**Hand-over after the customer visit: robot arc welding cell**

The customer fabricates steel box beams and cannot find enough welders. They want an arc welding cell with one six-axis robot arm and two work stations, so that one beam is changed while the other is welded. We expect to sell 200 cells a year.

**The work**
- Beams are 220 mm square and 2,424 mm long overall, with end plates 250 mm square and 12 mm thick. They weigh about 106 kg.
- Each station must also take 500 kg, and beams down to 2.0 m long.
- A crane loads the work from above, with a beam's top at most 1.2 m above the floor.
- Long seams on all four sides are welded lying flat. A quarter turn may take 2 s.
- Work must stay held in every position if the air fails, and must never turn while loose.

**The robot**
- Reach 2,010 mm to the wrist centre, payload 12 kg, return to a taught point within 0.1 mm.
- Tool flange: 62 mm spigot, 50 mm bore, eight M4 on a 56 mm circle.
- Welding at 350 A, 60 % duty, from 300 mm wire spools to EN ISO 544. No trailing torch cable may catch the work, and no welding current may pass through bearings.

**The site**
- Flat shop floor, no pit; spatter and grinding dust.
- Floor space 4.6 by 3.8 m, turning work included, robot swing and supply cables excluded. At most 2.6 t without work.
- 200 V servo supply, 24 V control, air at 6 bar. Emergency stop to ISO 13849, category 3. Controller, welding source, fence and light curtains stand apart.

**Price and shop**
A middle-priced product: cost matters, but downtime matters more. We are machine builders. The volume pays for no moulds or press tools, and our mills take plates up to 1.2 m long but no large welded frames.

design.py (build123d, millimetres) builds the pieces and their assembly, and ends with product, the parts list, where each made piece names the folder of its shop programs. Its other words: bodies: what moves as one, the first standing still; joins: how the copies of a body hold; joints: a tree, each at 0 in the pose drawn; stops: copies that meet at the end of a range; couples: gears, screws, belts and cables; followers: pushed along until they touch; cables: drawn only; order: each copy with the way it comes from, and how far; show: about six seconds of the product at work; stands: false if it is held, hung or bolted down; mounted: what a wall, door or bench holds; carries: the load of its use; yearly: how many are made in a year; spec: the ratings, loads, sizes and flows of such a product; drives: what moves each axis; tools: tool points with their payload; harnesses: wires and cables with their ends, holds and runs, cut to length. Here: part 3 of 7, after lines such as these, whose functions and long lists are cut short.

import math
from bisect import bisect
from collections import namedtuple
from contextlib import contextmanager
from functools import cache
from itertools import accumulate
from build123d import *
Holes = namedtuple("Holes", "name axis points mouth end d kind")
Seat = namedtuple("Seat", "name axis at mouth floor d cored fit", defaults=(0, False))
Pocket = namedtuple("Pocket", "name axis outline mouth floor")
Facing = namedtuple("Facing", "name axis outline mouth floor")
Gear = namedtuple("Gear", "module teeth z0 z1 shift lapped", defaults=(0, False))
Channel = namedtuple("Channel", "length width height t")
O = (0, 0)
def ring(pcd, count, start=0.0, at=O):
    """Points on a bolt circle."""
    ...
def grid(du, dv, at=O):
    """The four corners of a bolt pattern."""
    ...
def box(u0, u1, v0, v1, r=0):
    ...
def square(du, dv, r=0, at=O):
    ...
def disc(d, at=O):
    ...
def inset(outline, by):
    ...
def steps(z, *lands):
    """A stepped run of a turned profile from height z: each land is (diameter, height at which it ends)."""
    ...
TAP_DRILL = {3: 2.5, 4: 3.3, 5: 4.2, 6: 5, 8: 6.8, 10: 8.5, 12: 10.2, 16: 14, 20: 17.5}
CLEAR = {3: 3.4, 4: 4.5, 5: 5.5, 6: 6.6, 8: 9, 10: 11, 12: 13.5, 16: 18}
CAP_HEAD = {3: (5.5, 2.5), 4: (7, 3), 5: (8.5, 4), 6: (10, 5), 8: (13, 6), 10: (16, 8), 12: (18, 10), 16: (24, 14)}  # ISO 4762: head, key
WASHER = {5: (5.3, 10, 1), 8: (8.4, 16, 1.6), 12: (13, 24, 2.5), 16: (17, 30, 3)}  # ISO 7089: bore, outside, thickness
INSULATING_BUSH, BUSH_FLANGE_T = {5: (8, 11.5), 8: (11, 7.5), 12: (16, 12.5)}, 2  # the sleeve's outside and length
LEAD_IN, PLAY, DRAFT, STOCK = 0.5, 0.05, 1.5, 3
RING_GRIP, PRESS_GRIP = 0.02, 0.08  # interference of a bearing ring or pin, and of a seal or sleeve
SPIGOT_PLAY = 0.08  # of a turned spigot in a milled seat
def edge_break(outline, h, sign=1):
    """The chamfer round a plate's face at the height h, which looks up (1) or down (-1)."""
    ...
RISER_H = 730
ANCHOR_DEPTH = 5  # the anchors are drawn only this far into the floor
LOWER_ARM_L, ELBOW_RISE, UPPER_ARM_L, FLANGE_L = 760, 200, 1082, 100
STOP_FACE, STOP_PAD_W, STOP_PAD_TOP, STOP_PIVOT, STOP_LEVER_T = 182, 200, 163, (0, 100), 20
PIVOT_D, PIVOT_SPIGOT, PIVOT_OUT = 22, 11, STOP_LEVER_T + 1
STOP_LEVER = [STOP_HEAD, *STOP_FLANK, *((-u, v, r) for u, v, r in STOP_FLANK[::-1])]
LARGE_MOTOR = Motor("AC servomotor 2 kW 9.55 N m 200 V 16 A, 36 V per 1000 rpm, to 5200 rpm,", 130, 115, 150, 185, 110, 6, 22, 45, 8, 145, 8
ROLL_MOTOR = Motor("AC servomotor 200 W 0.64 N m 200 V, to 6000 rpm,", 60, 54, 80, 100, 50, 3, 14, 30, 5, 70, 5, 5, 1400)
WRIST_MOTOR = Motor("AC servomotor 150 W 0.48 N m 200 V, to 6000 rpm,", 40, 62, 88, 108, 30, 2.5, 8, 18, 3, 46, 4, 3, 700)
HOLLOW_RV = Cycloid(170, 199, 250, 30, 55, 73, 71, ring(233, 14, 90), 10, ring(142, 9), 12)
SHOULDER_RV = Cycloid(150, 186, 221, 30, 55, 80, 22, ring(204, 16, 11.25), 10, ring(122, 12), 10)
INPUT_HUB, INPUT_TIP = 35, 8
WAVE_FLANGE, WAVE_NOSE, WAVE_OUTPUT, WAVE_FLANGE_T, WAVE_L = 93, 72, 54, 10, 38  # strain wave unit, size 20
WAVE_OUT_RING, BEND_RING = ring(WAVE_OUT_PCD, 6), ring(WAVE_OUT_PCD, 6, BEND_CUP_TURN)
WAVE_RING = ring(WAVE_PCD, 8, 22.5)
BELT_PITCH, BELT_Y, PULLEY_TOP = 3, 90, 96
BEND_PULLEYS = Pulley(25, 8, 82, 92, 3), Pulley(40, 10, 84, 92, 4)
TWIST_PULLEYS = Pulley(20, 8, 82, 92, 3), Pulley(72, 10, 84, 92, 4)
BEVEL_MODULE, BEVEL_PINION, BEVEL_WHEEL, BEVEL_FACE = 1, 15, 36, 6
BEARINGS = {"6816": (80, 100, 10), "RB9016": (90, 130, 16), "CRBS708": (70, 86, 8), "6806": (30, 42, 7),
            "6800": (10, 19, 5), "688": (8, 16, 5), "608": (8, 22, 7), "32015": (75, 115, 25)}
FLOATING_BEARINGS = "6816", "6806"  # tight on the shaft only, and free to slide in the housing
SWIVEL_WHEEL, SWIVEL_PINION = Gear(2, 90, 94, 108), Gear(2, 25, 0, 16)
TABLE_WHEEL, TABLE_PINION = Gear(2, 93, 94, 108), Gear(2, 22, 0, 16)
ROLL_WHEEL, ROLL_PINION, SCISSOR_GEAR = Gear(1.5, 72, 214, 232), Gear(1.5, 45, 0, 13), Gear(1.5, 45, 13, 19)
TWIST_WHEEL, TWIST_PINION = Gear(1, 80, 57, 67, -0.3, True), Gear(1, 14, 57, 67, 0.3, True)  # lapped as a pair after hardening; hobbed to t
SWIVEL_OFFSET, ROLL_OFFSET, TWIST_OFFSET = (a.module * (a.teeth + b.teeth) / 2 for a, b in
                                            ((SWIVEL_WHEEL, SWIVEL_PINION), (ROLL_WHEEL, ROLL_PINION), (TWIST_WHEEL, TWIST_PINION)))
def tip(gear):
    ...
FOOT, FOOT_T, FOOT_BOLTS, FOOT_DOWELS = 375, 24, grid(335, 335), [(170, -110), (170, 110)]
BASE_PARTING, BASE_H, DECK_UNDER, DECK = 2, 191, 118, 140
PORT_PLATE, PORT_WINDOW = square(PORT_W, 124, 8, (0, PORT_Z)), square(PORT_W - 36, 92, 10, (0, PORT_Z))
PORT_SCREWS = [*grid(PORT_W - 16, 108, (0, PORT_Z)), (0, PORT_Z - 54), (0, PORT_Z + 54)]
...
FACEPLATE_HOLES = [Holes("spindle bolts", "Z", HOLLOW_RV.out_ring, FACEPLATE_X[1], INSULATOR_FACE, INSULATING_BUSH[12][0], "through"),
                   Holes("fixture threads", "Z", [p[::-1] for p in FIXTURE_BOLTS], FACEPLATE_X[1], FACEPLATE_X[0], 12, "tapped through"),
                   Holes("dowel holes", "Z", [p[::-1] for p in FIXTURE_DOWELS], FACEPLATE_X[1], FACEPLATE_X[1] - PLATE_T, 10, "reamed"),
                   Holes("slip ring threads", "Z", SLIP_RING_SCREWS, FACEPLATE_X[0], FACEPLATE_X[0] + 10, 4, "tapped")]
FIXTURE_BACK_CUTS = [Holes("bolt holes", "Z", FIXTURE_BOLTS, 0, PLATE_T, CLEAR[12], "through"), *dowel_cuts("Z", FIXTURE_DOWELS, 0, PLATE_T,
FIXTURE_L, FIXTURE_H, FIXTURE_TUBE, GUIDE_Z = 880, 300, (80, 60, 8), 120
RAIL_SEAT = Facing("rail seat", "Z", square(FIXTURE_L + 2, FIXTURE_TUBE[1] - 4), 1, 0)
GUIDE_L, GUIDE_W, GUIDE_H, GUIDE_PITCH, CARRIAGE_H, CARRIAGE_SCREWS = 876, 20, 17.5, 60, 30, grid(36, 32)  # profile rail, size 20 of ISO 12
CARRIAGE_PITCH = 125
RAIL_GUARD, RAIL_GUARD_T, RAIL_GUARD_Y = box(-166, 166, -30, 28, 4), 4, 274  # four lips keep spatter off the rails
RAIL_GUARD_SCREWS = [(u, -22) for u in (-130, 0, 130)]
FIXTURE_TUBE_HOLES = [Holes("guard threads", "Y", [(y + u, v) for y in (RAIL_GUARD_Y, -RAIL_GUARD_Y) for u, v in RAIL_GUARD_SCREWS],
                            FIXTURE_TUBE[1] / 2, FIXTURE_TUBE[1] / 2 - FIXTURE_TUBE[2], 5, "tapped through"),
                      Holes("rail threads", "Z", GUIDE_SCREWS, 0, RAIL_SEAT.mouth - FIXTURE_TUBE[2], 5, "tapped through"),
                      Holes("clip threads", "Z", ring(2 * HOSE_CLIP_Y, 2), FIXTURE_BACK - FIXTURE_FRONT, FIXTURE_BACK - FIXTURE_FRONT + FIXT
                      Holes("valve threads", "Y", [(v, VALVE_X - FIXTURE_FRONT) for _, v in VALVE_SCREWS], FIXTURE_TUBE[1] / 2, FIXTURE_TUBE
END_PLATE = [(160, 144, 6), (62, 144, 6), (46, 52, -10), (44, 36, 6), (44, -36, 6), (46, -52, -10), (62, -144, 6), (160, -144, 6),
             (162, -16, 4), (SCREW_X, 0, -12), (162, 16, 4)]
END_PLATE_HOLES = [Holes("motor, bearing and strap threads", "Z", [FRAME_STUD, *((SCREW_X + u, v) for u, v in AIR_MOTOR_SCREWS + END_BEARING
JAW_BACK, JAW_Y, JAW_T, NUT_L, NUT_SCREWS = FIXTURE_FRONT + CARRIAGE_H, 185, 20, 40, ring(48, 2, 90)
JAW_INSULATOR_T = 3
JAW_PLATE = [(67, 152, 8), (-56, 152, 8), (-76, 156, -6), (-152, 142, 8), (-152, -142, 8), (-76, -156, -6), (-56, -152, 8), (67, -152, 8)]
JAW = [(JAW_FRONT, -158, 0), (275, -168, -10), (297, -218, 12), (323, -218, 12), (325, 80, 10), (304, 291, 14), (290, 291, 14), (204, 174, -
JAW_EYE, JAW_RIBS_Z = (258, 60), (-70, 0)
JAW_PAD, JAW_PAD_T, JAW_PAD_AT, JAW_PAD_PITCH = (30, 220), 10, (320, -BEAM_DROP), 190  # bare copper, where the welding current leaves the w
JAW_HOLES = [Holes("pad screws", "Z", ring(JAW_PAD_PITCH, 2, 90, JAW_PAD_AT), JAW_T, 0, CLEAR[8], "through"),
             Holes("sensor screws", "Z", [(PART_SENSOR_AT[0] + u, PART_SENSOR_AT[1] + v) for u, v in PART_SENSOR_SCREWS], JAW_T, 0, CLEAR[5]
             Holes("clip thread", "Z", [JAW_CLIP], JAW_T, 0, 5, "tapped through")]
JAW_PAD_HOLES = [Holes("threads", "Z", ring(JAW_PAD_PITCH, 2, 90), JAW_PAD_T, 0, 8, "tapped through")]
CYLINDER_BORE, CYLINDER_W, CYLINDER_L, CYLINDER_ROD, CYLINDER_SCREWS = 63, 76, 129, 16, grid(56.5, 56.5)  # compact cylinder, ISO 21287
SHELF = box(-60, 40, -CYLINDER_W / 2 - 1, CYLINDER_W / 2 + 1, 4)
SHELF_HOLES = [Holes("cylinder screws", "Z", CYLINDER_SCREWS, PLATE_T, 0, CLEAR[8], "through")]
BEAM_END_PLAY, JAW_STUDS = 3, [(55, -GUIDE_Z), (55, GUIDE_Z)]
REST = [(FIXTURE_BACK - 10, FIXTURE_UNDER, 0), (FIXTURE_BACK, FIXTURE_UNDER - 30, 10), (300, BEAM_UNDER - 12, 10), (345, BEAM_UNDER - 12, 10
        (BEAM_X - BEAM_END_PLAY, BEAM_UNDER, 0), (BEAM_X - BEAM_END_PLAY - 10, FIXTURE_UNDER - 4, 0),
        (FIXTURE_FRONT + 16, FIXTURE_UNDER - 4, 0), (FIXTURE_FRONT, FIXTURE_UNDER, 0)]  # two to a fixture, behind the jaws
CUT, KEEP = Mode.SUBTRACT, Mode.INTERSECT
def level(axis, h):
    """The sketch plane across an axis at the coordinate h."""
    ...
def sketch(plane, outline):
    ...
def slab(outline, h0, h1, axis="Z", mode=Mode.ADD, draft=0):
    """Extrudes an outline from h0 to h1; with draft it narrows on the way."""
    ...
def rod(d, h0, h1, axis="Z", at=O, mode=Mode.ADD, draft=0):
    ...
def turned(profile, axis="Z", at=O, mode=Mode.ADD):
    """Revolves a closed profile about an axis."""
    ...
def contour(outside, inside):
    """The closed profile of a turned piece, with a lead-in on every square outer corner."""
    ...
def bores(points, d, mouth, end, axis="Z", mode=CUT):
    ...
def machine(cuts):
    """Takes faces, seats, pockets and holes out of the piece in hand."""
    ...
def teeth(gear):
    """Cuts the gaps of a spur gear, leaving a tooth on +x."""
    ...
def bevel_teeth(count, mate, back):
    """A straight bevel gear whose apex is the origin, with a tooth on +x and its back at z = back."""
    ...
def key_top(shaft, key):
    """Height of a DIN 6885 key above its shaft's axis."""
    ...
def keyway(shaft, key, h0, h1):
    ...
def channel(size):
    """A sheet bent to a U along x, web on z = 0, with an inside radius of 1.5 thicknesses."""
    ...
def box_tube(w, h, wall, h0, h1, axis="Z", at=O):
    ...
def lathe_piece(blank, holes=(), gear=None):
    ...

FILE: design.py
def motor_pinion(gear):
    with BuildPart() as pinion:
        turned(contour(*pinion_blank(gear)))
        teeth(gear)
        keyway(LARGE_MOTOR.shaft, LARGE_MOTOR.key, 0, PINION_L)
    return pinion.part


@cache
def make_swivel_pinion():
    return motor_pinion(SWIVEL_PINION)


@cache
def make_table_pinion():
    return motor_pinion(TABLE_PINION)


@cache
def make_guide_tube():
    return lathe_piece(GUIDE_TUBE, GUIDE_TUBE_SLOTS)


@cache
def make_tube_liner():
    return lathe_piece(TUBE_LINER)


@cache
def make_roll_shaft():
    return lathe_piece(ROLL_SHAFT, ROLL_SHAFT_HOLES, ROLL_WHEEL)


@cache
def make_roll_pinion():
    return lathe_piece(ROLL_PINION_BLANK, ROLL_PINION_HOLES, ROLL_PINION)


@cache
def make_scissor_gear():
    return lathe_piece(SCISSOR_BLANK, SCISSOR_HOLES, SCISSOR_GEAR)


@cache
def make_scissor_spring():
    with BuildPart() as spring:
        revolve(sketch(Plane.XZ, disc(SCISSOR_WIRE, (SCISSOR_R, 0))), Axis.Z, SCISSOR_ARC)
    return spring.part


@cache
def make_bearing_retainer():
    return lathe_piece(RETAINER, RETAINER_HOLES)


@cache
def make_bevel_cartridge():
    return lathe_piece(CARTRIDGE, CARTRIDGE_HOLES)


@cache
def make_pivot_cap():
    return lathe_piece(PIVOT_CAP, PIVOT_CAP_HOLES)


@cache
def make_twist_pinion():
    return lathe_piece(TWIST_SHAFT, [TWIST_FLAT], TWIST_PINION)


@cache
def make_twist_gear():
    return lathe_piece(TWIST_GEAR, TWIST_GEAR_HOLES, TWIST_WHEEL)


@cache
def make_tool_flange():
    return lathe_piece(TOOL_FLANGE, TOOL_FLANGE_HOLES)


@cache
def make_wrist_nose():
    with BuildPart() as nose:
        turned(contour(*NOSE))
        turned([*NOSE_SPIGOT, (NOSE_PILOT + 4, NOSE_SEAT), (NOSE_PILOT + 4, NOSE_SPIGOT[0][1])], at=NOSE_THROW, mode=CUT)
        machine(NOSE_HOLES)
    return nose.part


@cache
def make_gear_cover():
    with BuildPart() as cover:
        slab(GEAR_CASE, COVER_BACK, CASING_BACK, "X")
        machine(GEAR_COVER_CUTS)
    return cover.part


@cache
def make_tracker_clamp():
    with BuildPart() as clamp:
        slab(TRACKER_CLAMP, 0, TRACKER_CLAMP_T)
        machine(TRACKER_CLAMP_CUTS)
        slab(box(-30, 0, -1, 1), 0, TRACKER_CLAMP_T, mode=CUT)
    return clamp.part


# ======== The robot's sheet pieces


def plate(outline, t, *holes, windows=(), cuts=()):
    """A flat piece on z = 0; each set of holes is (points, diameter)."""
    with BuildPart() as piece:
        slab(outline, 0, t)
        for points, d in holes:
            bores(points, d, t, 0)
        for window in windows:
            slab(window, 0, t, mode=CUT)
        machine(cuts)
    return piece.part


@cache
def make_end_washer():
    return plate(disc(END_WASHER_D), END_WASHER_T, ([O], CLEAR[6]))


STOP_LEVER_HOLES = [Holes("pivot hole", "Z", [O], STOP_LEVER_T, 0, PIVOT_D + 0.5, "through")]


@cache
def make_stop_lever():
    return plate(STOP_LEVER, STOP_LEVER_T, cuts=STOP_LEVER_HOLES)


@cache
def make_scissor_washer():
    return plate(disc(2 * SCISSOR_R + SCISSOR_WIRE + 4), SCISSOR_WASHER_T, (WAVE_OUT_RING, CLEAR[6]), ([SETTING_PIN], SETTING_PIN_D + 1))


@cache
def make_cartridge_shim():
    return plate(disc(CARTRIDGE_FLANGE), SHIM_T, ([O], BEVEL_ROOM + 0.4), (CARTRIDGE_RING, CLEAR[3]))


@cache
def make_fork_bulkhead():
    return plate(disc(BULKHEAD_D + 1.2), BULKHEAD_T, (BULKHEAD_HOLES, 8), windows=[TUNNEL])


@cache
def make_feeder_insulator():
    return plate([(*p, 14) for p in FEEDER_SCREWS], FEEDER_INSULATOR_T, (FEEDER_SCREWS, CLEAR[8]))


@cache
def make_shoulder_cap():
    return plate(disc(ARM_HUBS[0].d - 2), CAP_T, (cap_screws(ARM_HUBS[0]), CLEAR[4]))


@cache
def make_elbow_cap():
    return plate(disc(ARM_HUBS[1].d - 2), CAP_T, (cap_screws(ARM_HUBS[1]), CLEAR[4]))


@cache
def make_side_cover():
    return plate(inset(FORK_SIDE, 2), SIDE_COVER_T, (SIDE_COVER_SCREWS, CLEAR[4]))


@cache
def make_side_gasket():
    return plate(inset(FORK_SIDE, 2), GASKET_T, (SIDE_COVER_SCREWS, CLEAR[4]), windows=[inset(FORK_SIDE, 12)])


@cache
def make_motor_plate():
    slots = [[(u - 2, v, CLEAR[4] / 2), (u + 2, v, CLEAR[4] / 2)] for u, v in MOTOR_PLATE_SLOTS]  # the belt is tensioned along these
    return plate(MOTOR_PLATE, MOTOR_PLATE_T, ([O], WRIST_MOTOR.spigot + 0.3), (ring(WRIST_MOTOR.pcd, 4, 45), CLEAR[4]), windows=slots)


CONNECTOR_PLATE_HOLES = [Holes("socket threads", "Z", SOCKET_SCREWS, PORT_T, 0, 4, "tapped through"),
                         Holes("pillar threads", "Z", [(BOARD_AT[0] + u, BOARD_AT[1] + v) for u, v in BOARD_HOLES], PORT_T, 0, 3, "tapped through")]

@cache
def make_connector_plate():
    return plate(PORT_PLATE, PORT_T, (PORT_SCREWS, CLEAR[5]), ([GAS_INLET], 10.5), ([TRACKER_INLET], 12.5),
                 windows=[square(35, 65, 3, at) for at in (MAIN_SOCKET, SIGNAL_SOCKET)], cuts=CONNECTOR_PLATE_HOLES)


@cache
def make_connector_gasket():
    return plate(PORT_PLATE, GASKET_T, (PORT_SCREWS, CLEAR[5]), windows=[PORT_WINDOW])


@cache
def make_encoder_board():
    return plate(square(*BOARD_SIZE), BOARD_T, (BOARD_HOLES, 3.2))


JUNCTION_PLATE_HOLES = [Holes("cover and clamp threads", "Z", [*JUNCTION_LID_SCREWS, *clamp_screws(CASING_CLAMP, NECK_ANGLE)], JUNCTION_T, 0, 5, "tapped through"),
                        Holes("connector threads", "Z", PORT_BLOCK_SCREWS, JUNCTION_T, 0, 4, "tapped through")]


@cache
def make_junction_plate():
    return plate(JUNCTION_PLATE, JUNCTION_T, (JUNCTION_SCREWS, CLEAR[6]), cuts=JUNCTION_PLATE_HOLES)


def mouth_seal(mouth):
    foot, height = mouth.width / 2 + MOUTH_SQUEEZE, MOUTH_H + MOUTH_SQUEEZE
    top = foot - 1.5
    return plate([(foot, 0, 0), (top, height, 0), (-top, height, 0), (-foot, 0, 0)], MOUTH_SEAL_T, *(([(u, h)], d) for u, h, d in mouth.holes))


@cache
def make_loom_seal():
    return mouth_seal(LOOM_MOUTH)


@cache
def make_lead_seal():
    return mouth_seal(LEAD_MOUTH)


GUARD_L, GUARD_T = ARM_CLAMPS[1][0] - ARM_CLAMPS[0][0], 3


@cache
def make_loom_guard():
    return plate(square(GUARD_L + CLAMP_L - 2, CLAMP_PITCH + 14, 4), GUARD_T, (grid(GUARD_L, CLAMP_PITCH), CLEAR[5]), (grid(40, 36), 6))


@cache
def make_feeder_bracket():
    return plate(FEEDER_BRACKET, BRACKET_T, (FEEDER_LUG_SCREWS, CLEAR[8]), (FEEDER_SCREWS, INSULATING_BUSH[8][0]), ([(-192, 104)], 26))


@cache
def make_spool_arm():
    return plate(SPOOL_ARM, BRACKET_T, ([*SPOOL_SCREWS, *SPOOL_HUB_SCREWS], CLEAR[8]), (CONDUIT_SCREWS, CLEAR[6]), cuts=SPOOL_ARM_HOLES)


TRACKER_CLAMP_AT = Pos(TORCH_KNEE[0], 0, TORCH_KNEE[1] - 36)
TRACKER_PLATE_SCREWS = [(p.X, p.Z) for p in ((TRACKER_CLAMP_AT * Pos(u, 0, v)).position for u, v in TRACKER_CLAMP_CUTS[-1].points)]


@cache
def make_tracker_plate():
    return plate(TRACKER_PLATE, TRACKER_PLATE_T, (TRACKER_PLATE_SCREWS + TRACKER_SCREWS, CLEAR[4]))


# ======== Riser and torch cleaner stand


RISER_TUBE_CUTS = [Pocket("hand hole", "X", HAND_HOLE, -RISER_TUBE / 2, RISER_WALL + 0.5 - RISER_TUBE / 2),
                   Holes("cover threads", "X", RISER_COVER_SCREWS, -RISER_TUBE / 2, RISER_WALL - RISER_TUBE / 2, 6, "tapped through"),
                   Holes("clamp threads", "X", clamp_screws(LEAD_CLAMP_AT, 90), RISER_TUBE / 2, RISER_TUBE / 2 - RISER_WALL, 5, "tapped through")]
RISER_COVER_HOLES = [Holes("inlet threads", "Z", ring(WELD_INLET_PITCH, 2, 0, WELD_INLET), RISER_COVER_T, 0, 4, "tapped through")]


@cache
def make_riser_tube():
    with BuildPart() as tube:
        box_tube(RISER_TUBE, RISER_TUBE, RISER_WALL, RISER_FOOT_T, RISER_H - RISER_TOP_T)
        machine(RISER_TUBE_CUTS)
    return tube.part


@cache
def make_riser_cover():
    return plate(RISER_COVER, RISER_COVER_T, (RISER_COVER_SCREWS, CLEAR[6]), ([WELD_INLET], 25), cuts=RISER_COVER_HOLES)


RISER_FOOT_HOLES = [Holes("anchor holes", "Z", RISER_ANCHORS, RISER_FOOT_T, 0, CLEAR[16], "through")]
RISER_FOOT_EDGES = edge_break(square(RISER_FOOT, RISER_FOOT, 20), RISER_FOOT_T)


@cache
def make_riser_foot():
    return plate(RISER_FOOT_EDGES.outline, RISER_FOOT_T, cuts=[*RISER_FOOT_HOLES, RISER_FOOT_EDGES])


RISER_TOP_HOLES = [Holes("robot threads", "Z", FOOT_BOLTS, RISER_TOP_T, 0, 16, "tapped through"),
                   Holes("hold-down holes", "Z", grid(160, 160), RISER_TOP_T, 0, 8, "through"),  # for the mill; under the robot
                   Holes("driver holes", "Z", clamp_screws((BASE_CLAMP_X, 0)), RISER_TOP_T, 0, 14, "through")]  # under the trunk clamp's screws
RISER_DOWELS = Holes("dowel holes", "Z", FOOT_DOWELS, RISER_TOP_T, RISER_TOP_T - RISER_DOWEL_DEPTH, 12, "reamed")
RISER_TOP_PLAN = square(RISER_TOP, RISER_TOP, 20)
RISER_TOP_EDGES = [edge_break(RISER_TOP_PLAN, RISER_TOP_T), edge_break(RISER_TOP_PLAN, 0, -1)]


def riser_top(*cuts):
    return plate(RISER_TOP_PLAN, RISER_TOP_T, ([O], RISER_WELL), cuts=cuts)


@cache
def make_riser_top():
    return riser_top(*RISER_TOP_HOLES, RISER_DOWELS, *RISER_TOP_EDGES)


@cache
def make_gusset():
    return plate(RISER_RIB, RIB_T)


def post_section():
    """Corners of the 80 x 80 slotted profile: two T-slots a side."""
    half = POST_W / 2
    slot = [(-4, 0), (-4, 4), (-9, 4), (-4, 12), (4, 12), (9, 4), (4, 4), (4, 0)]
    side = [(2 - half, -half), *((c + u, v - half) for c in (-half / 2, half / 2) for u, v in slot), (half - 2, -half)]
    return [(u * c - v * s, u * s + v * c) for c, s in ((1, 0), (0, 1), (-1, 0), (0, -1)) for u, v in side]


POST_HOLES = [Holes("end threads", "Z", POST_BORES, mouth, end, 8, "tapped") for mouth, end in ((0, 22), (POST_H, POST_H - 22))]
POST_CORE = 28


@cache
def make_cleaner_post():
    with BuildPart() as post:
        with BuildSketch():
            Polygon(*post_section(), align=None)
            Rectangle(POST_CORE, POST_CORE, mode=CUT)
            with Locations(*POST_BORES):
                Circle(TAP_DRILL[8] / 2, mode=CUT)
        extrude(amount=POST_H)
        machine(POST_HOLES)
    return post.part


CLEANER_SCREWS = ring(160, 2)
POST_PLATE_HOLES = [Holes("screw seats", "Z", POST_BORES, 0, 8.5, 15, "counterbore"), Holes("post screws", "Z", POST_BORES, POST_PLATE_T, 0, CLEAR[8], "through"),
                    Holes("cleaner threads", "Z", CLEANER_SCREWS, 0, POST_PLATE_T, 8, "tapped through")]


@cache
def make_post_plate():
    return plate(POST_PLATE, POST_PLATE_T, (POST_ANCHORS, CLEAR[16]), cuts=POST_PLATE_HOLES)


# ======== Beds and columns


BED_RAIL_HOLES = [Holes("deck threads", "Y", [(DECK_MIDDLE + x - BED_START, DECK_SCREW_Z - RAIL_H / 2) for x in DECK_SCREWS_X],
                        side * RAIL_W / 2, side * (RAIL_W / 2 - BED_WALL), 8, "tapped through") for side in (1, -1)]  # in both walls, so that one rail serves either side
BED_DECK_HOLES = [(x, DECK_TOP - DECK_SCREW_Z) for x in DECK_SCREWS_X]


@cache
def make_bed_rail():
    with BuildPart() as rail:
        box_tube(RAIL_W, RAIL_H, BED_WALL, 0, BED_L, "X")
        machine(BED_RAIL_HOLES)
    return rail.part


@cache
def make_rail_cap():
    return plate(square(RAIL_W - 4, RAIL_H - 4, 8), BED_WALL)


@cache
def make_bed_tie():
    with BuildPart() as tie:
        box_tube(RAIL_W, RAIL_W, BED_WALL, RAIL_W - BED_W / 2, BED_W / 2 - RAIL_W, "X")
    return tie.part


@cache
def make_bed_deck():
    with BuildPart() as deck:
        channel(BED_DECK)
        bores(BED_DECK_HOLES, CLEAR[8], BED_DECK.width / 2, -BED_DECK.width / 2, "Y")
    return deck.part


@cache
def make_deck_end():
    top = DECK_TOP - BED_DECK.t - 10
    return plate([(BED_W / 2, RAIL_H, 0), (BED_W / 2 - 10, top, 10), (10 - BED_W / 2, top, 10), (-BED_W / 2, RAIL_H, 0)], BED_DECK.t)


@cache
def make_bed_way():
    return plate(WAY_PLAN, WAY_T, cuts=[WAY_GROOVE, *WAY_EDGES, *WAY_HOLES])


BED_FOOT_HOLES = [Holes("levelling thread", "Z", [LEVELLING_SCREW], 0, BED_FOOT.t, 16, "tapped through")]


@cache
def make_bed_foot():
    half = BED_FOOT.length / 2
    with BuildPart() as foot:
        channel(BED_FOOT)
        slab([(half, 62, 0), (half, BED_FOOT.height, 0), (25 - half, BED_FOOT.height, 0)], -BED_FOOT.width, BED_FOOT.width, "Y", CUT)
        bores([FOOT_ANCHOR], CLEAR[16], BED_FOOT.t, 0)
        machine(BED_FOOT_HOLES)
    return foot.part


SOLE_STOCK = 2
COLUMN_SLOTS = [Pocket("bolt slot", "Z", square(WAY_PITCH + COLUMN_BOLT_WAY, COLUMN_BOLT_WAY, 9.5, at), 0, COLUMN_FOOT_T + 0.5) for at in COLUMN_BOLTS]
COLUMN_FOOT_HOLES = [Holes("bolt holes", "Z", COLUMN_BOLTS, COLUMN_FOOT_T, 0, COLUMN_BOLT_WAY, "through"),
                     Holes("earth thread", "Z", [COLUMN_EARTH], COLUMN_FOOT_T, 0, 8, "tapped through")]


def column_soles(toe):
    return [Facing("sole", "Z", square(COLUMN_FOOT_L + toe + 10, RAIL_W + 10, 0, (toe / 2, side * WAY_Y)), -SOLE_STOCK, 0) for side in (1, -1)]


def column_drains(toe):
    """They also hold the foot on the mill"""
    return Holes("drain holes", "Z", grid(180 + toe, 260, (toe / 2, 0)), COLUMN_FOOT_T, -SOLE_STOCK, 9, "through")


def setting_threads(foot):
    return [Holes("guide pin threads", "Z", GUIDE_PINS[foot], COLUMN_FOOT_T, 0, 16, "tapped through"), Holes("jack threads", "Z", JACK_SCREWS[foot], COLUMN_FOOT_T, 0, 12, "tapped through")]


def column_foot_edges(toe):
    return edge_break(square(COLUMN_FOOT_L + toe, BED_W, 8, (toe / 2, 0)), COLUMN_FOOT_T)


def column_foot_blank(toe):
    with BuildPart() as blank:
        slab(column_foot_edges(toe).outline, -SOLE_STOCK, COLUMN_FOOT_T)
        bores([O], 120, COLUMN_FOOT_T, -SOLE_STOCK)
    return blank.part


@cache
def make_column_foot():
    with BuildPart() as foot:
        add(column_foot_blank(0))
        machine([column_drains(0), *column_soles(0), column_foot_edges(0), *COLUMN_FOOT_HOLES, *setting_threads(HEAD_Z)])
    return foot.part


@cache
def make_tailstock_foot():
    with BuildPart() as foot:
        add(column_foot_blank(TAIL_TOE))
        machine([column_drains(TAIL_TOE), *column_soles(TAIL_TOE), *COLUMN_SLOTS, column_foot_edges(TAIL_TOE), *setting_threads(TAIL_Z)])
    return foot.part


@cache
def make_guide_pin():
    with BuildPart() as pin:
        turned(contour(*GUIDE_PIN))
        turned([*GUIDE_PIN_NOSE, (22, GUIDE_PIN_NOSE[-1][1]), (22, -GUIDE_PIN_OUT)], at=GUIDE_PIN_THROW, mode=CUT)
        machine(GUIDE_PIN_FLATS)
    return pin.part


@cache
def make_column_top():
    return plate(square(COLUMN_D, COLUMN_W, 4), PLATE_T, cuts=COLUMN_TOP_HOLES)


def column_face(foot):
    return box(foot - TABLE_Z, COLUMN_TOP - TABLE_Z, -COLUMN_W / 2, COLUMN_W / 2)


HEAD_PILOT = Seat("spindle pilot", "Z", O, SPOT_FACE, PLATE_T + 0.5, HOLLOW_RV.flange + SPIGOT_PLAY, HOLLOW_RV.flange - 4, True)
TAIL_PILOT = Seat("spindle pilot", "Z", O, PLATE_T - SPOT_FACE, -0.5, TAIL_HOUSING_D + SPIGOT_PLAY, TAIL_HOUSING_D - 4, True)
FACE_TOOLING = ring(380, 3)  # behind the faceplate; they hold a face on the mill
HEADSTOCK_FACE_CUTS = [Seat("housing seat", "Z", O, 0, SPOT_FACE, HEAD_HOUSING_D + 4, HEAD_PILOT.cored),
                       Pocket("motor pad seat", "Z", box(-190, -130, -75, 75, 12), 0, SPOT_FACE), HEAD_PILOT, edge_break(column_face(HEAD_Z), PLATE_T)]
TAILSTOCK_FACE_CUTS = [Seat("housing seat", "Z", O, PLATE_T, PLATE_T - SPOT_FACE, TAIL_FLANGE_D + 2, TAIL_PILOT.cored), TAIL_PILOT, edge_break(column_face(TAIL_Z), PLATE_T)]
TAILSTOCK_FACE_HOLES = [Holes("housing threads", "Z", TAIL_RING, PLATE_T, 0, 10, "tapped through"),
                        Holes("brush and brake threads", "Z", [(at[0] + u, at[1] + v) for at, points in ((BRUSH_AT, BRUSH_SCREWS), (BRAKE_AT, BRAKE_SCREWS)) for u, v in points],
                              PLATE_T, 0, 6, "tapped through")]


def headstock_face(*cuts):
    return plate(column_face(HEAD_Z), PLATE_T, ([O], HEAD_PILOT.cored), (HEAD_RING + FACE_TOOLING, CLEAR[8]), cuts=cuts)


def tailstock_face(*cuts):
    return plate(column_face(TAIL_Z), PLATE_T, ([O], TAIL_PILOT.cored), ([BRUSH_AT], BRUSH_HOLDER_D + 1), ([BRAKE_AT], BRAKE_D + 0.5), (FACE_TOOLING, CLEAR[8]), cuts=cuts)


@cache
def make_headstock_face():
    return headstock_face(*HEADSTOCK_FACE_CUTS)


@cache
def make_tailstock_face():
    return tailstock_face(*TAILSTOCK_FACE_CUTS, *TAILSTOCK_FACE_HOLES)


def shell_size(foot):
    return Channel(COLUMN_TOP - foot, COLUMN_W, COLUMN_D - PLATE_T, SHELL_T)


def shell_holes(foot):
    """Threads in a column: for the button box, the cable clips, and a headstock's motor hood and air set or a tailstock's cover."""
    middle = (COLUMN_TOP + foot) / 2
    points = [(BUTTON_Z - 50 - middle, COLUMN_D / 2 + u) for u in BUTTON_SCREWS_X] + [(BUTTON_CLIP_Z - middle, COLUMN_D / 2)]
    points += [(z - middle, HOOD_SCREW_IN) for z in HOOD_SCREWS_Z if foot == HEAD_Z]
    points += [(AIR_SET_AT[1] + v - middle, COLUMN_D / 2 + AIR_SET_AT[0]) for _, v in AIR_SET_SCREWS if foot == HEAD_Z]
    holes = [Holes("side threads", "Y", points, side * COLUMN_W / 2, side * (COLUMN_W / 2 - SHELL_T), 5, "tapped through") for side in (1, -1)]
    holes.append(Holes("clip threads", "Z", [(TABLE_Z - middle + COLUMN_CLIP_Z, -y) for y, _ in COLUMN_CLIPS[foot].values()], 0, SHELL_T, 5, "tapped through"))
    if foot == TAIL_Z:
        holes.append(Holes("cover threads", "Z", [(TABLE_Z - middle + u, v) for u, v in SERVICE_SCREWS], 0, SHELL_T, 5, "tapped through"))
    return holes


def column_shell(foot):
    axis = TABLE_Z - (COLUMN_TOP + foot) / 2
    with BuildPart() as shell:
        channel(shell_size(foot))
        slab([(axis + u, v, r) for u, v, r in SERVICE_OPENING], 0, SHELL_T, mode=CUT)
        machine(shell_holes(foot))
    return shell.part


@cache
def make_headstock_shell():
    return column_shell(HEAD_Z)


@cache
def make_tailstock_shell():
    return column_shell(TAIL_Z)


SERVICE_COVER_EDGES = edge_break(inset(SERVICE_OPENING, -25), 0, -1)


def service_cover(*cuts):
    return plate(SERVICE_COVER_EDGES.outline, HOOD.t, (SERVICE_SCREWS, 6), windows=[CABLE_SLOT], cuts=cuts)


@cache
def make_service_cover():
    return service_cover(SERVICE_COVER_EDGES)


HOOD_MIDDLE = HOOD_TOP - HOOD.length / 2


@cache
def make_motor_hood():
    with BuildPart() as hood:
        channel(HOOD)
        bores([(z - HOOD_MIDDLE, HOOD_DEPTH + HOOD_SCREW_IN) for z in HOOD_SCREWS_Z], 6, HOOD.width / 2, -HOOD.width / 2, "Y")
    return hood.part


@cache
def make_hood_lid():
    return plate(box(HOOD.t, HOOD_DEPTH - 1, -COLUMN_W / 2, COLUMN_W / 2, 3), HOOD.t)


@cache
def gear_housing_casting():
    with BuildPart() as housing:
        rod(HEAD_HOUSING_D, CASE_SEAT - STOCK, CASE_SEAT + HEAD_HOUSING_T, draft=DRAFT)
        turned(GEAR_DOME)
        slab(inset(MOTOR_PAD, -2), CASE_SEAT - STOCK, MOTOR_SEAT + STOCK, draft=DRAFT)
        rod(156, MOTOR_SEAT - 5, MOTOR_SEAT + STOCK, draft=5)
        turned(GEAR_ROOM, mode=CUT)
        turned(PINION_ROOM, at=SWIVEL_MOTOR, mode=CUT)
    return housing.part


@cache
def make_gear_housing():
    with BuildPart() as housing:
        add(gear_housing_casting())
        machine(HEAD_HOUSING_CUTS)
    return housing.part


@cache
def make_tail_housing():
    return lathe_piece(TAIL_HOUSING, TAIL_HOUSING_HOLES)


@cache
def make_tail_spindle():
    return lathe_piece(TAIL_SPINDLE, TAIL_SPINDLE_HOLES + TAIL_SPINDLE_SLOTS)


@cache
def make_brake_housing():
    return lathe_piece(BRAKE_HOUSING, BRAKE_HOUSING_HOLES)


@cache
def make_brake_pad():
    return lathe_piece(BRAKE_PAD)


@cache
def make_brake_spring():
    return plate(disc(BRAKE_SPRING["outer"]), BRAKE_SPRING["fitted_length"], ([O], BRAKE_SPRING["outer"] - 2 * BRAKE_SPRING["wire"]))


@cache
def make_spring_seat():
    return plate(disc(BRAKE_PAD_D - 0.5), SPRING_SEAT_T)


# ======== Fixtures


@cache
def make_faceplate():
    return lathe_piece(FACEPLATE, FACEPLATE_HOLES)


@cache
def make_insulating_disc():
    return lathe_piece(INSULATOR, INSULATOR_HOLES)


@cache
def make_slip_ring():
    return plate(disc(SLIP_RING[1]), SLIP_RING_T, ([O], SLIP_RING[0]), (SLIP_RING_SCREWS, CLEAR[4]))


def fixture_back(*cuts):
    return plate(square(FIXTURE_H - 30, FIXTURE_H, 10), PLATE_T, ([O], 180), cuts=cuts)


@cache
def make_fixture_back():
    return fixture_back(*FIXTURE_BACK_CUTS)


@cache
def make_fixture_tube():
    depth, width, wall = FIXTURE_TUBE
    with BuildPart() as tube:
        box_tube(width, depth, wall, -FIXTURE_L / 2, FIXTURE_L / 2, "X", (0, RAIL_SEAT.mouth - depth / 2))
        machine([RAIL_SEAT, *FIXTURE_TUBE_HOLES])
    return tube.part


@cache
def make_fixture_end():
    return plate(END_PLATE, PLATE_T, cuts=END_PLATE_HOLES)


@cache
def make_rail_guard():
    return plate(RAIL_GUARD, RAIL_GUARD_T, (RAIL_GUARD_SCREWS, CLEAR[5]))


@cache
def make_beam_rest():
    return plate(REST, PLATE_T)


@cache
def make_jaw_plate():
    return plate(JAW_PLATE, PLATE_T, cuts=JAW_PLATE_HOLES)


JAW_PLATE_HOLES = [Holes("carriage screws", "Z", [(y + u, z + v) for y in (0, -CARRIAGE_PITCH) for z in (GUIDE_Z, -GUIDE_Z) for u, v in CARRIAGE_SCREWS],
                         PLATE_T, 0, INSULATING_BUSH[5][0], "through"),
                   Holes("nut screws", "Z", NUT_SCREWS, PLATE_T, 0, INSULATING_BUSH[8][0], "through"), Holes("strap threads", "Z", JAW_STUDS, PLATE_T, 0, 8, "tapped through")]


@cache
def make_jaw_insulator():
    return plate(JAW_PLATE, JAW_INSULATOR_T, (JAW_PLATE_HOLES[0].points, CLEAR[5]), (NUT_SCREWS, CLEAR[8]))


@cache
def make_jaw():
    return plate(JAW, JAW_T, ([JAW_EYE], 46), cuts=JAW_HOLES)


@cache
def make_jaw_rib():
    return plate([(0, 0, 0), (115, 0, 0), (115, 15, 0), (15, 105, 0), (0, 105, 0)], RIB_T)


@cache
def make_cylinder_shelf():
    return plate(SHELF, PLATE_T, ([O], CYLINDER_ROD + 4), cuts=SHELF_HOLES)


@cache
def make_jaw_pad():
    return plate(square(*JAW_PAD), JAW_PAD_T, cuts=JAW_PAD_HOLES)


# ======== Bought parts


@cache
def make_screw(m, length):
    head, key = CAP_HEAD[m]
    with BuildPart() as screw:
        turned([(0, -length), (0.8 * m, -length), (m, 0.1 * m - length), (m, 0), (head, 0), (head, 0.9 * m), (head - 0.2 * m, m), (0, m)])
        with BuildSketch(level("Z", m)):
            RegularPolygon(key / 2, 6, major_radius=False)
        extrude(amount=-0.55 * m, mode=CUT)
    return screw.part


@cache
def make_washer_screw(m, length):
    _, outside, t = WASHER[m]
    with BuildPart() as screw:
        add(make_screw(m, length))
        rod(outside, -t, 0)
    return screw.part


@cache
def make_set_screw(m, length):
    with BuildPart() as screw:
        rod(m, -length, 0)
        with BuildSketch():
            RegularPolygon(m / 4, 6, major_radius=False)
        extrude(amount=-0.45 * m, mode=CUT)
    return screw.part


@cache
def make_dowel(d, length):
    return lathe_piece((steps(0, (d, length)), []))


@cache
def make_thin_nut(m, flats):
    with BuildPart() as nut:
        with BuildSketch():
            RegularPolygon(flats / 2, 6, major_radius=False)
            Circle(m / 2, mode=CUT)
        extrude(amount=m / 2)
    return nut.part


@cache
def make_sleeve(name):
    start, end = PINION_SLEEVES[name]
    return lathe_piece((steps(start, (10, end)), steps(start, (8 + PLAY, end))))

@cache
def make_seal_track():
    return lathe_piece(SEAL_TRACK)


@cache
def make_circlip():
    with BuildPart() as circlip:
        rod(CIRCLIP_D, 0, 1)
        rod(19, 0, 1, at=(0.5, 0), mode=CUT)
        lugs = [(8.4, 3.8), (8.4, -3.8)]
        bores(lugs, 4, 1, 0, mode=Mode.ADD)
        bores(lugs, 2, 1, 0)
        slab(box(5, 13, -2, 2), 0, 1, mode=CUT)
    return circlip.part


@cache
def make_sealing_cap():
    with BuildPart() as cap:
        turned([(0, 0), *steps(0, (BEVEL_ROOM + PRESS_GRIP, END_CAP_T)), (BEVEL_ROOM - 3, END_CAP_T), (BEVEL_ROOM - 3, 1.5), (0, 1.5)])
    return cap.part


@cache
def make_washer(bore, outside, t):
    return plate(disc(outside), t, ([O], bore))


@cache
def make_insulating_bush(m):
    sleeve, length = INSULATING_BUSH[m]
    with BuildPart() as bush:
        turned([(m + 0.3, -length), *steps(-length, (sleeve + PRESS_GRIP, 0), (WASHER[m][1] + 2, BUSH_FLANGE_T)), (m + 0.3, BUSH_FLANGE_T)])
    return bush.part


@cache
def make_felt_ring():
    return plate(disc(FELT_D), FELT_T, ([O], FELT_D - 12))


@cache
def make_slot_grommet():
    with BuildPart() as grommet:
        slab(CABLE_SLOT, 0, HOOD.t)
        for h0, h1 in ((-2, 0), (HOOD.t, HOOD.t + 2)):
            slab(inset(CABLE_SLOT, -2), h0, h1)
        slab(inset(CABLE_SLOT, 4), -2, HOOD.t + 2, mode=CUT)
    return grommet.part


STUD_SEAT = 5


@cache
def make_earth_stud():
    with BuildPart() as stud:
        rod(8, -10, STUD_SEAT + 12)
        for h in (0, STUD_SEAT + 3):  # the lug lies between collar and nut
            with BuildSketch(level("Z", h)):
                RegularPolygon(6.5, 6, major_radius=False)
            extrude(amount=STUD_SEAT)
    return stud.part


@cache
def make_anchor(grip):
    with BuildPart() as anchor:
        rod(16, -grip - ANCHOR_DEPTH, 28)
        rod(30, 0, 3)
        with BuildSketch(level("Z", 3)):
            RegularPolygon(12, 6, major_radius=False)
        extrude(amount=14)
    return anchor.part


@cache
def make_bearing_ring(name, inner):
    bore, outside, width = BEARINGS[name]
    race = bore + 0.32 * (outside - bore)
    with BuildPart() as race_ring:
        rod(race if inner else outside, 0, width)
        rod(bore if inner else race + 2 * PLAY, 0, width, mode=CUT)
        if name in FLOATING_BEARINGS:  # the row of balls, which holds the outer ring along the axis, is drawn as a rib
            gap = 0 if inner else PLAY
            low, high = width / 3 - gap, 2 * width / 3 + gap
            turned([(race - 1, low), *steps(low, (race + 3 + 2 * gap, high)), (race - 1, high)], mode=Mode.ADD if inner else CUT)
    return race_ring.part


@cache
def make_lip_seal(bore, outside, width):
    with BuildPart() as seal:
        turned([(bore + 2, 0), (outside + PRESS_GRIP, 0), (outside + PRESS_GRIP, width), (outside - 3, width), (outside - 3, 1.5), (bore + 4, 1.5), (bore + 3, width - 1), (bore, width - 1), (bore, width - 2)])
    return seal.part


def motor_flange_t(motor):
    return round(motor.width / 11)


def motor_shell(motor, h0, h1):
    """The eight-sided section of a motor's case, cut off flat at the corners where the flange screws are driven."""
    half, flat = motor.width / 2, motor.width / 5
    slab([(u * c - v * s, u * s + v * c, 0) for c, s in ((1, 0), (0, 1), (-1, 0), (0, -1)) for u, v in ((half, -flat), (half, flat))], h0, h1)


def motor_sockets(motor):
    """Mouths of the power and the encoder socket, which look along +y; on a wrist motor, the tops of its two angled cable outlets."""
    power, encoder = (11, 3) if motor == WRIST_MOTOR else (motor.width / 10, 0)
    return [(0, motor.width / 2 + power, -(motor.stator + motor.brake) / 2), (0, motor.width / 2 + encoder, -(motor.brake + motor.length) / 2)]


def motor_threads(motor):
    return Holes("flange threads", "Z", ring(motor.pcd, 4, 45), 0, -motor_flange_t(motor), motor.screw, "tapped through")


def shaft_thread(m, end):
    return Holes("end thread", "Z", [O], end, end - 3 * m, m, "tapped through")


@cache
def make_motor_stator(motor):
    w = motor.width
    with BuildPart() as stator:
        slab(square(w, w, w / 9), -motor_flange_t(motor), 0)
        motor_shell(motor, -motor.stator, 0)
        rod(motor.spigot - 0.02, 0, motor.lip)
        with Locations((0, 0, -0.55 * motor.stator)), PolarLocations(w / 2, 4), GridLocations(1, w / 9, 1, 4):
            Box(w / 20, w / 22, 0.7 * motor.stator, mode=CUT)
        rod(w / 2 + 1, 8 - motor.stator, -8, mode=CUT)
        rod(motor.shaft + 3 + PLAY, -motor.stator, motor.lip, mode=CUT)
        bores(ring(motor.pcd, 4, 45), motor.screw if motor == WRIST_MOTOR else CLEAR[motor.screw], 0, -motor_flange_t(motor) - 2)
    return stator.part


@cache
def make_motor_brake(motor):
    _, y, z = motor_sockets(motor)[0]
    with BuildPart() as brake:
        motor_shell(motor, -motor.brake, -motor.stator)
        rod(motor.width / 5, 0, y, "Y", (0, z))
        rod(0.6 * motor.width + 2, -motor.stator - 7, -motor.stator, mode=CUT)
        rod(motor.shaft + 5, -motor.brake, -motor.stator, mode=CUT)
    return brake.part


@cache
def make_motor_encoder(motor):
    w, (_, y, z) = motor.width, motor_sockets(motor)[1]
    with BuildPart() as encoder:
        turned([(0, -motor.length), (0.62 * w, -motor.length), (0.74 * w, 5 - motor.length), (0.8 * w, -motor.brake), (0, -motor.brake)])
        rod(min(w / 5, 16), 0, y, "Y", (0, z))
        rod(0.5 * w, 5 - motor.length, -motor.brake, mode=CUT)
    return encoder.part


@cache
def make_motor_rotor(motor):
    """Shaft with its key, magnet drum, brake disc and code disc."""
    w, journal = motor.width, motor.shaft + 3
    with BuildPart() as rotor:
        turned(contour(steps(-motor.brake - 8, (0.42 * w, -motor.brake - 6), (journal, -motor.stator - 6), (0.6 * w, -motor.stator - 1), (journal, 8 + PLAY - motor.stator),
                             (w / 2, -8 - PLAY), (journal, motor.lip + 2), (motor.shaft, motor.reach)), []))
        slab(box(0, key_top(motor.shaft, motor.key), -motor.key / 2, motor.key / 2), motor.lip + 6, motor.reach - 1)
        machine([shaft_thread(motor.end_screw, motor.reach)])
    return rotor.part


@cache
def make_reducer_case(unit):
    with BuildPart() as case:
        turned(contour(steps(10, (unit.spigot - 0.02, unit.z0), (unit.flange, unit.z1), (unit.spigot - 0.02, unit.length)),
                       steps(10, (unit.carrier + PLAY, unit.z0), (unit.carrier - 12 + PLAY, unit.z1), (unit.carrier + PLAY, unit.length))))
        bores(unit.case_ring, CLEAR[unit.case_screw], unit.z0, unit.z1)
    return case.part


def carrier_threads(unit):
    return Holes("output threads", "Z", unit.out_ring, 0, 21, unit.out_screw, "tapped through")


@cache
def make_reducer_carrier(unit):
    well = 88 if unit == HOLLOW_RV else INPUT_HUB
    with BuildPart() as carrier:
        turned(contour(steps(0, (unit.carrier - 0.02, unit.z0 - PLAY), (unit.carrier - 12, unit.z1 + PLAY), (unit.carrier - 0.02, unit.length)),
                       steps(0, (unit.bore + PLAY, 45), (well + PLAY, unit.length))))
        machine([carrier_threads(unit)])
    return carrier.part


@cache
def make_centre_gear(gear):
    top = CENTRE_BEARING_Z - DECK
    return lathe_piece((steps(45 + PLAY, (88, gear.z0), (tip(gear), gear.z1), (85, top), (80 + RING_GRIP / 2, top + 9.5)), steps(45 + PLAY, (HOLLOW_RV.bore, top + 9.5))), gear=gear)


@cache
def make_input_gear(motor_face):
    """The input gear of a solid reducer, keyed on the motor's shaft."""
    seat, top = motor_face - LARGE_MOTOR.reach, motor_face - LARGE_MOTOR.lip - 3
    with BuildPart() as gear:
        turned(contour(steps(INPUT_TIP, (SHOULDER_RV.bore, seat - 5), (INPUT_HUB, top)), steps(INPUT_TIP, (CLEAR[6], seat), (LARGE_MOTOR.shaft, top))))
        teeth(Gear(1, SHOULDER_RV.bore - 2, INPUT_TIP, INPUT_TIP + 14))
        keyway(LARGE_MOTOR.shaft, LARGE_MOTOR.key, seat, top)
    return gear.part


@cache
def make_circular_spline():
    with BuildPart() as case:
        turned(contour(steps(-3, (ROLL_MOTOR.spigot - 0.02, 0), (WAVE_FLANGE, WAVE_FLANGE_T), (WAVE_NOSE - 0.02, WAVE_L - 3)),
                       steps(-3, (24 + PLAY, 2), (WAVE_OUTPUT + PLAY, 24), (62 + PLAY, 31), (WAVE_OUTPUT + PLAY, WAVE_L - 3))))
        bores(WAVE_RING, CLEAR[5], 0, WAVE_FLANGE_T)
    return case.part


WAVE_THREADS = Holes("output threads", "Z", WAVE_OUT_RING, WAVE_L, WAVE_L - 11, 6, "tapped through")


@cache
def make_flexspline(pilot_length):
    with BuildPart() as cup:
        turned([(0, WAVE_L), (0, 22), (50 + PLAY, 22), (50 + PLAY, 3), *steps(3, (WAVE_OUTPUT - 0.02, 24 + PLAY), (62, 31 - PLAY), (WAVE_OUTPUT - 0.02, WAVE_L))])
        if pilot_length:
            rod(13.98, WAVE_L, WAVE_L + pilot_length)
            rod(10, 22, WAVE_L + pilot_length, mode=CUT)  # the wave generator's end screw goes in here
        machine([WAVE_THREADS])
    return cup.part


BEND_INPUT_END = BEND_SEAT - WAVE_FLANGE_T + BEND_PULLEYS[1].seat
BEND_INPUT_THREAD = Holes("end thread", "Z", [O], -BEND_INPUT_END, 12 - BEND_INPUT_END, 4, "tapped through")


@cache
def make_wave_generator(with_shaft):
    with BuildPart() as cam:
        turned(contour(steps(-3, (24, 2 + PLAY), (50, 14)), []))
        if with_shaft:
            rod(10, -BEND_INPUT_END, 0)
            slab(box(0, key_top(10, 3), -1.5, 1.5), 1 - BEND_INPUT_END, -6)
            machine([BEND_INPUT_THREAD])
        else:
            rod(24, 14, GENERATOR_END)
            rod(ROLL_MOTOR.shaft, -3, GENERATOR_SEAT, mode=CUT)
            rod(CLEAR[ROLL_MOTOR.end_screw], GENERATOR_SEAT, GENERATOR_END, mode=CUT)
            keyway(ROLL_MOTOR.shaft, ROLL_MOTOR.key, -3, GENERATOR_SEAT)
    return cam.part


def pulley_d(pulley):
    return pulley.teeth * BELT_PITCH / math.pi - 0.76  # over the teeth of a 3 mm pitch pulley


@cache
def make_pulley(pulley):
    d = pulley_d(pulley)
    with BuildPart() as wheel:
        rod(d, BELT_Y - 4.5, BELT_Y + 4.5)
        bores(ring(d - 0.5, pulley.teeth), 1.7, BELT_Y - 4.5, BELT_Y + 4.5)
        for h0, h1 in ((BELT_Y - 5.5, BELT_Y - 4.5), (BELT_Y + 4.5, PULLEY_TOP)):
            rod(d + 3, h0, h1)
        rod(12.8, pulley.z0, BELT_Y)
        turned([(0, pulley.z0), *steps(pulley.z0, (pulley.bore, pulley.seat), (CLEAR[pulley.screw], pulley.seat + 2), (9, PULLEY_TOP)), (0, PULLEY_TOP)], mode=CUT)
        keyway(pulley.bore, 3, pulley.z0, pulley.seat)
    return wheel.part


@cache
def make_belt(belt, pulleys, motor):
    inside = [(*motor, pulley_d(pulleys[0]) / 2), (0, 0, pulley_d(pulleys[1]) / 2)]
    return plate(inset(inside, -1.3), belt[1], windows=[inside])


BEVEL_END = TWIST_PULLEYS[1].seat - TWIST_OFFSET
BEVEL_SET_SCREW = Holes("set screw", "X", [(0, 15.5)], 8, 3, 3, "tapped through")


@cache
def make_pinion_key():
    with BuildPart() as key:
        slab(box(key_top(10, 3) - 3, key_top(10, 3), -1.5, 1.5), BEVEL_END - 7, BEVEL_END - 1)
    return key.part


@cache
def make_bevel_pinion():
    shoulder = WRIST_SIDE - TWIST_OFFSET
    with BuildPart() as pinion:
        bevel_teeth(BEVEL_PINION, BEVEL_WHEEL, shoulder)
        rod(10, shoulder, BEVEL_END)
        add(make_pinion_key(), mode=CUT)
        machine([shaft_thread(4, BEVEL_END)])
    return pinion.part


@cache
def make_bevel_wheel():
    with BuildPart() as wheel:
        bevel_teeth(BEVEL_WHEEL, BEVEL_PINION, 11)
        rod(16, 11, BEVEL_HUB_X)
        rod(8, 0, BEVEL_HUB_X, mode=CUT)
        slab(box(TWIST_FLAT.floor + 0.02, 5, -3, 3), 8, BEVEL_HUB_X)  # the D-bore carries the torque; the set screw takes up its play
        machine([BEVEL_SET_SCREW])
    return wheel.part


@cache
def make_loom_clamp(bore):
    with BuildPart() as clamp:
        slab(square(CLAMP_L, CLAMP_PITCH + 14, 4), 0, CLAMP_H)
        rod(bore, -CLAMP_L, CLAMP_L, "X", (0, CLAMP_H / 2), CUT)
        bores(clamp_screws(O), CLEAR[5], CLAMP_H, 0)
    return clamp.part


def clip_eye(bore):
    """Where the cable lies in a P-clip, from its screw: to the side and above."""
    return bore / 2 + 8, bore / 2 + 2


@cache
def make_clip(bore):
    with BuildPart() as clip:
        slab(box(-6, 6, -6, clip_eye(bore)[0], 2), 0, 2)
        rod(bore + 3, -6, 6, "X", clip_eye(bore))
        rod(bore, -6, 6, "X", clip_eye(bore), CUT)
        bores([O], CLEAR[5], 2, 0)
    return clip.part


@cache
def make_panel_socket():
    with BuildPart() as socket:
        slab(square(43, 93, 4), 0, 4)
        slab(square(43, 73, 5), 4, 28)
        slab(square(34, 62, 3), -10, 0)
        slab(square(36, 58, 3), 28, 26, mode=CUT)
        slab(box(-30, -21, -30, 30, 2), 14, 22)
        bores(grid(*SOCKET_PITCH), CLEAR[4], 4, 0)
    return socket.part


@cache
def make_spacer(m, length, stud, bore):
    with BuildPart() as spacer:
        with BuildSketch():
            RegularPolygon({3: 5.5, 5: 8, 8: 13}[m] / 2, 6, major_radius=False)
        extrude(amount=length)
        rod(m, -stud, 0)
        rod(bore, length, length - 2.4 * bore, mode=CUT)
    return spacer.part


@cache
def make_gas_inlet():
    with BuildPart() as inlet:
        with BuildSketch():
            RegularPolygon(7, 6, major_radius=False)
        extrude(amount=8)
        rod(10, -14, 18)
        rod(4, -14, 18, mode=CUT)
    return inlet.part


@cache
def make_tracker_inlet():
    with BuildPart() as inlet:
        with BuildSketch():
            RegularPolygon(8.5, 6, major_radius=False)
        extrude(amount=5)
        rod(12, -14, 16)
    return inlet.part


@cache
def make_welding_inlet():
    with BuildPart() as inlet:
        slab([(21, 0, 6), (0, 6, 11), (-21, 0, 6), (0, -6, 11)], 0, 4)
        turned([(0, -16), *steps(-16, (24, 0), (30, 24), (26, 60)), (18, 74), (0, 74)])
        bores(ring(WELD_INLET_PITCH, 2), CLEAR[4], 4, 0)
    return inlet.part


BATTERY_THREADS = Holes("inserts", "Z", ring(BATTERY_PITCH, 2, 90), 0, 7, 4, "tapped through")


@cache
def make_battery():
    with BuildPart() as battery:
        slab(square(20, 66, 4), 0, BATTERY_THREADS.end)
        slab(square(54, 44, 6), 0, 18)
        machine([BATTERY_THREADS])
    return battery.part


@cache
def make_multi_port():
    with BuildPart() as block:
        slab(PORT_BLOCK, 0, 40)
        bores(PORT_BLOCK_SCREWS, CLEAR[4], 40, 0)
        bores(PORT_BLOCK_SCREWS, 8, 40, 8)
    return block.part


FEEDER_THREADS = Holes("mounting threads", "Y", FEEDER_SCREWS, FEEDER_FACE, FEEDER_FACE - 18, 8, "tapped through")
FEEDER_CLIP_THREAD = Holes("clip thread", "Z", [(-110, -19)], 256, 246, 5, "tapped through")
FEEDER_OUT, FEEDER_IN, FEEDER_STUD = 46, -182, (28, 0, ELBOW_RISE - 30)


@cache
def make_wire_feeder():
    with BuildPart() as feeder:
        slab(box(-168, -48, 140, 256, 26), -58, 34, "Y")
        fillet(feeder.faces().sort_by(Axis.Y)[0].edges(), 8)
        slab(box(-148, -70, 196, 240, 8), -64, -58, "Y")  # lid over the feed rolls
        bores([(-130, 170), (-88, 170)], 30, -64, -58, "Y", Mode.ADD)
        rod(62, 34, 130, "Y", (-108, 190))  # motor
        slab([(-60, 128, 10), (-60, 150, 10), (-214, 164, 10), (-232, 150, 10), (-160, 114, 12)], -22, FEEDER_FACE, "Y")
        turned([(0, FEEDER_IN), *steps(FEEDER_IN, (26, -160), (44, -22), (30, 10), (42, FEEDER_OUT)), (0, FEEDER_OUT)], "X", ROLL_AXIS)
        slab(box(-246, -228, -12, FEEDER_FACE - 1), 150, ELBOW_RISE - 16)  # conduit rest
        turned([(0, 205), *steps(205, (8, 250), (16, 286)), (0, 286)], at=(-176, 0))  # roll pressure knob
        rod(16, ELBOW_RISE, FEEDER_STUD[2], at=FEEDER_STUD[:2])
        machine([FEEDER_THREADS, FEEDER_CLIP_THREAD])
    return feeder.part


@cache
def make_stud_boot():
    x, y, z = FEEDER_STUD
    with BuildPart() as boot:
        turned([(0, z - 24), (30, z - 24), (36, z - 20), (36, z + 4), (30, z + 8), (15.2, z + 8), (15.2, z + 4), (32, z + 3), (32, z - 20), (0, z - 22)], at=(x, y))
        rod(22, y, y - 20, "Y", (x, z - 8), CUT)
    return boot.part


@cache
def make_spool():
    with BuildPart() as spool:
        turned([(SPOOL_BORE, 0), *steps(0, (SPOOL_D, 7), (180, SPOOL_W - 7), (SPOOL_D, SPOOL_W)), (SPOOL_BORE, SPOOL_W)])
        with Locations((0, 0, 0), (0, 0, SPOOL_W)), PolarLocations(100, 18):
            Box(78, 16, 6, mode=CUT)
        bores([SPOOL_PIN], 10, 0, 20)
    return spool.part


@cache
def make_wire_coil():
    with BuildPart() as coil:
        turned([(180, 7), (SPOOL_D - 14, 7), (SPOOL_D - 14, SPOOL_W - 7), (180, SPOOL_W - 7)])
    return coil.part


SPOOL_HUB_THREADS = Holes("mounting threads", "Z", ring(64, 3, -90), 0, AXLE_FLANGE_T, 8, "tapped through")
CONDUIT_MOUTH = Vector(130, 0, 28)
CONDUIT_THREADS = Holes("mounting threads", "Z", ring(26, 2), 0, 12, 6, "tapped through")


@cache
def make_spool_axle():
    return lathe_piece((steps(0, (84, AXLE_FLANGE_T), (25, 100 + PLAY), (36, 116 - PLAY)), []), [SPOOL_HUB_THREADS])


@cache
def make_spool_hub():
    with BuildPart() as hub:
        turned(contour(steps(AXLE_FLANGE_T + 1, (110, SPOOL_SEAT), (SPOOL_BORE - 0.3, SPOOL_END - 1), (48, SPOOL_END + 18)), []))
        turned([(0, 0), *steps(0, (25 + 2 * PLAY, 100), (36 + 2 * PLAY, 116)), (0, 116)], mode=CUT)
        rod(9.5, SPOOL_SEAT, SPOOL_SEAT + 14, at=SPOOL_PIN)
    return hub.part


@cache
def make_spool_nut():
    return plate(disc(80), 16, ([O], 48), (ring(86, 8), 14))


@cache
def make_conduit_holder():
    with BuildPart() as holder:
        slab(square(44, 28, 4), 0, 44)  # a plastic body: the wire in it is live
        rod(22, 0, CONDUIT_MOUTH.X, "X", (0, CONDUIT_MOUTH.Z))
        rod(4, -22, CONDUIT_MOUTH.X, "X", (0, CONDUIT_MOUTH.Z), CUT)
        machine([CONDUIT_THREADS])
    return holder.part


MOUNT_END, MOUNT_SOCKET = 168, (-16, 0, 126)  # the break contact's two-pin socket, reached through the mount's bore before the torch closes it


@cache
def make_collision_mount():
    with BuildPart() as mount:
        turned([(62 + SPIGOT_PLAY, 96), (74, 96), (74, 112), *((70 + 6 * (k % 2), 114 + 4 * k) for k in range(9)), (70, MOUNT_END), (40, MOUNT_END), (40, FLANGE_L), (62 + SPIGOT_PLAY, FLANGE_L)])
        bores(TOOL_RING[::2], CLEAR[4], MOUNT_END, FLANGE_L)
        bores(TOOL_RING[::2], 8, MOUNT_END, FLANGE_L + 9)
        bores([TOOL_PIN], 4.02, FLANGE_L, FLANGE_L + 5)
        slab(box(-22, MOUNT_SOCKET[0] + 3, -4.5, 4.5, 1), MOUNT_SOCKET[2] - 10, MOUNT_SOCKET[2])
    return mount.part


@cache
def make_torch_nut():
    with BuildPart() as nut:
        turned(contour(steps(MOUNT_END - 14, (40, MOUNT_END), (72, 202)), steps(MOUNT_END - 14, (30, 202))))
        bores(ring(76, 16), 7, 198, MOUNT_END + 4)
    return nut.part


@cache
def make_torch_body():
    with BuildPart() as torch:
        turned([(0, MOUNT_END - 14), (30, MOUNT_END - 14), (30, 202), (56, 202), (54, 240), (44, 262), (34, TORCH_CLAMP_X), (0, TORCH_CLAMP_X)])
    return torch.part


NOZZLE_L = 70
NOZZLE_TOP = TORCH_KNEE[1] - TORCH_DROP + NOZZLE_L


@cache
def make_torch_neck():
    knee = Vector(TORCH_KNEE[0], 0, TORCH_KNEE[1])
    with BuildPart() as neck:
        with BuildLine() as path:
            FilletPolyline(knee * (TORCH_CLAMP_X / TORCH_BEND_X), knee, knee - Vector(0, 0, TORCH_DROP - NOZZLE_L), radius=40)
        with BuildSketch(Plane(knee * (TORCH_CLAMP_X / TORCH_BEND_X), z_dir=knee)):
            Circle(NECK_D / 2)
        sweep(path=path.line)
        rod(16, NOZZLE_TOP, NOZZLE_TOP - 12, at=(TORCH_KNEE[0], 0))
    return neck.part


@cache
def make_torch_nozzle():
    with BuildPart() as nozzle:  # gas nozzle, contact tip and the wire's end
        turned([(0, NOZZLE_L - 14), (16, NOZZLE_L - 14), (16, NOZZLE_L), (22, NOZZLE_L), (22, 18), (17, 0), (14, 0), (18, 18), (18, 40), (8, 40), (6, 2), (1.2, 2), (1.2, -10), (0, -10)])
    return nozzle.part


TRACKER_THREADS = Holes("mounting threads", "Y", TRACKER_SCREWS, -TRACKER_HALF, 10 - TRACKER_HALF, 4, "tapped through")
TRACKER_SOCKETS = [(262, 0), (288, 0)]


@cache
def make_seam_tracker():
    with BuildPart() as tracker:
        slab(TRACKER, -TRACKER_HALF, TRACKER_HALF, "Y")
        bores(TRACKER_SOCKETS, 14, -230, -242, mode=Mode.ADD)
        bores([(250, 0), (292, 0)], 20, -342, -339)  # camera and laser windows
        machine([TRACKER_THREADS])
    return tracker.part
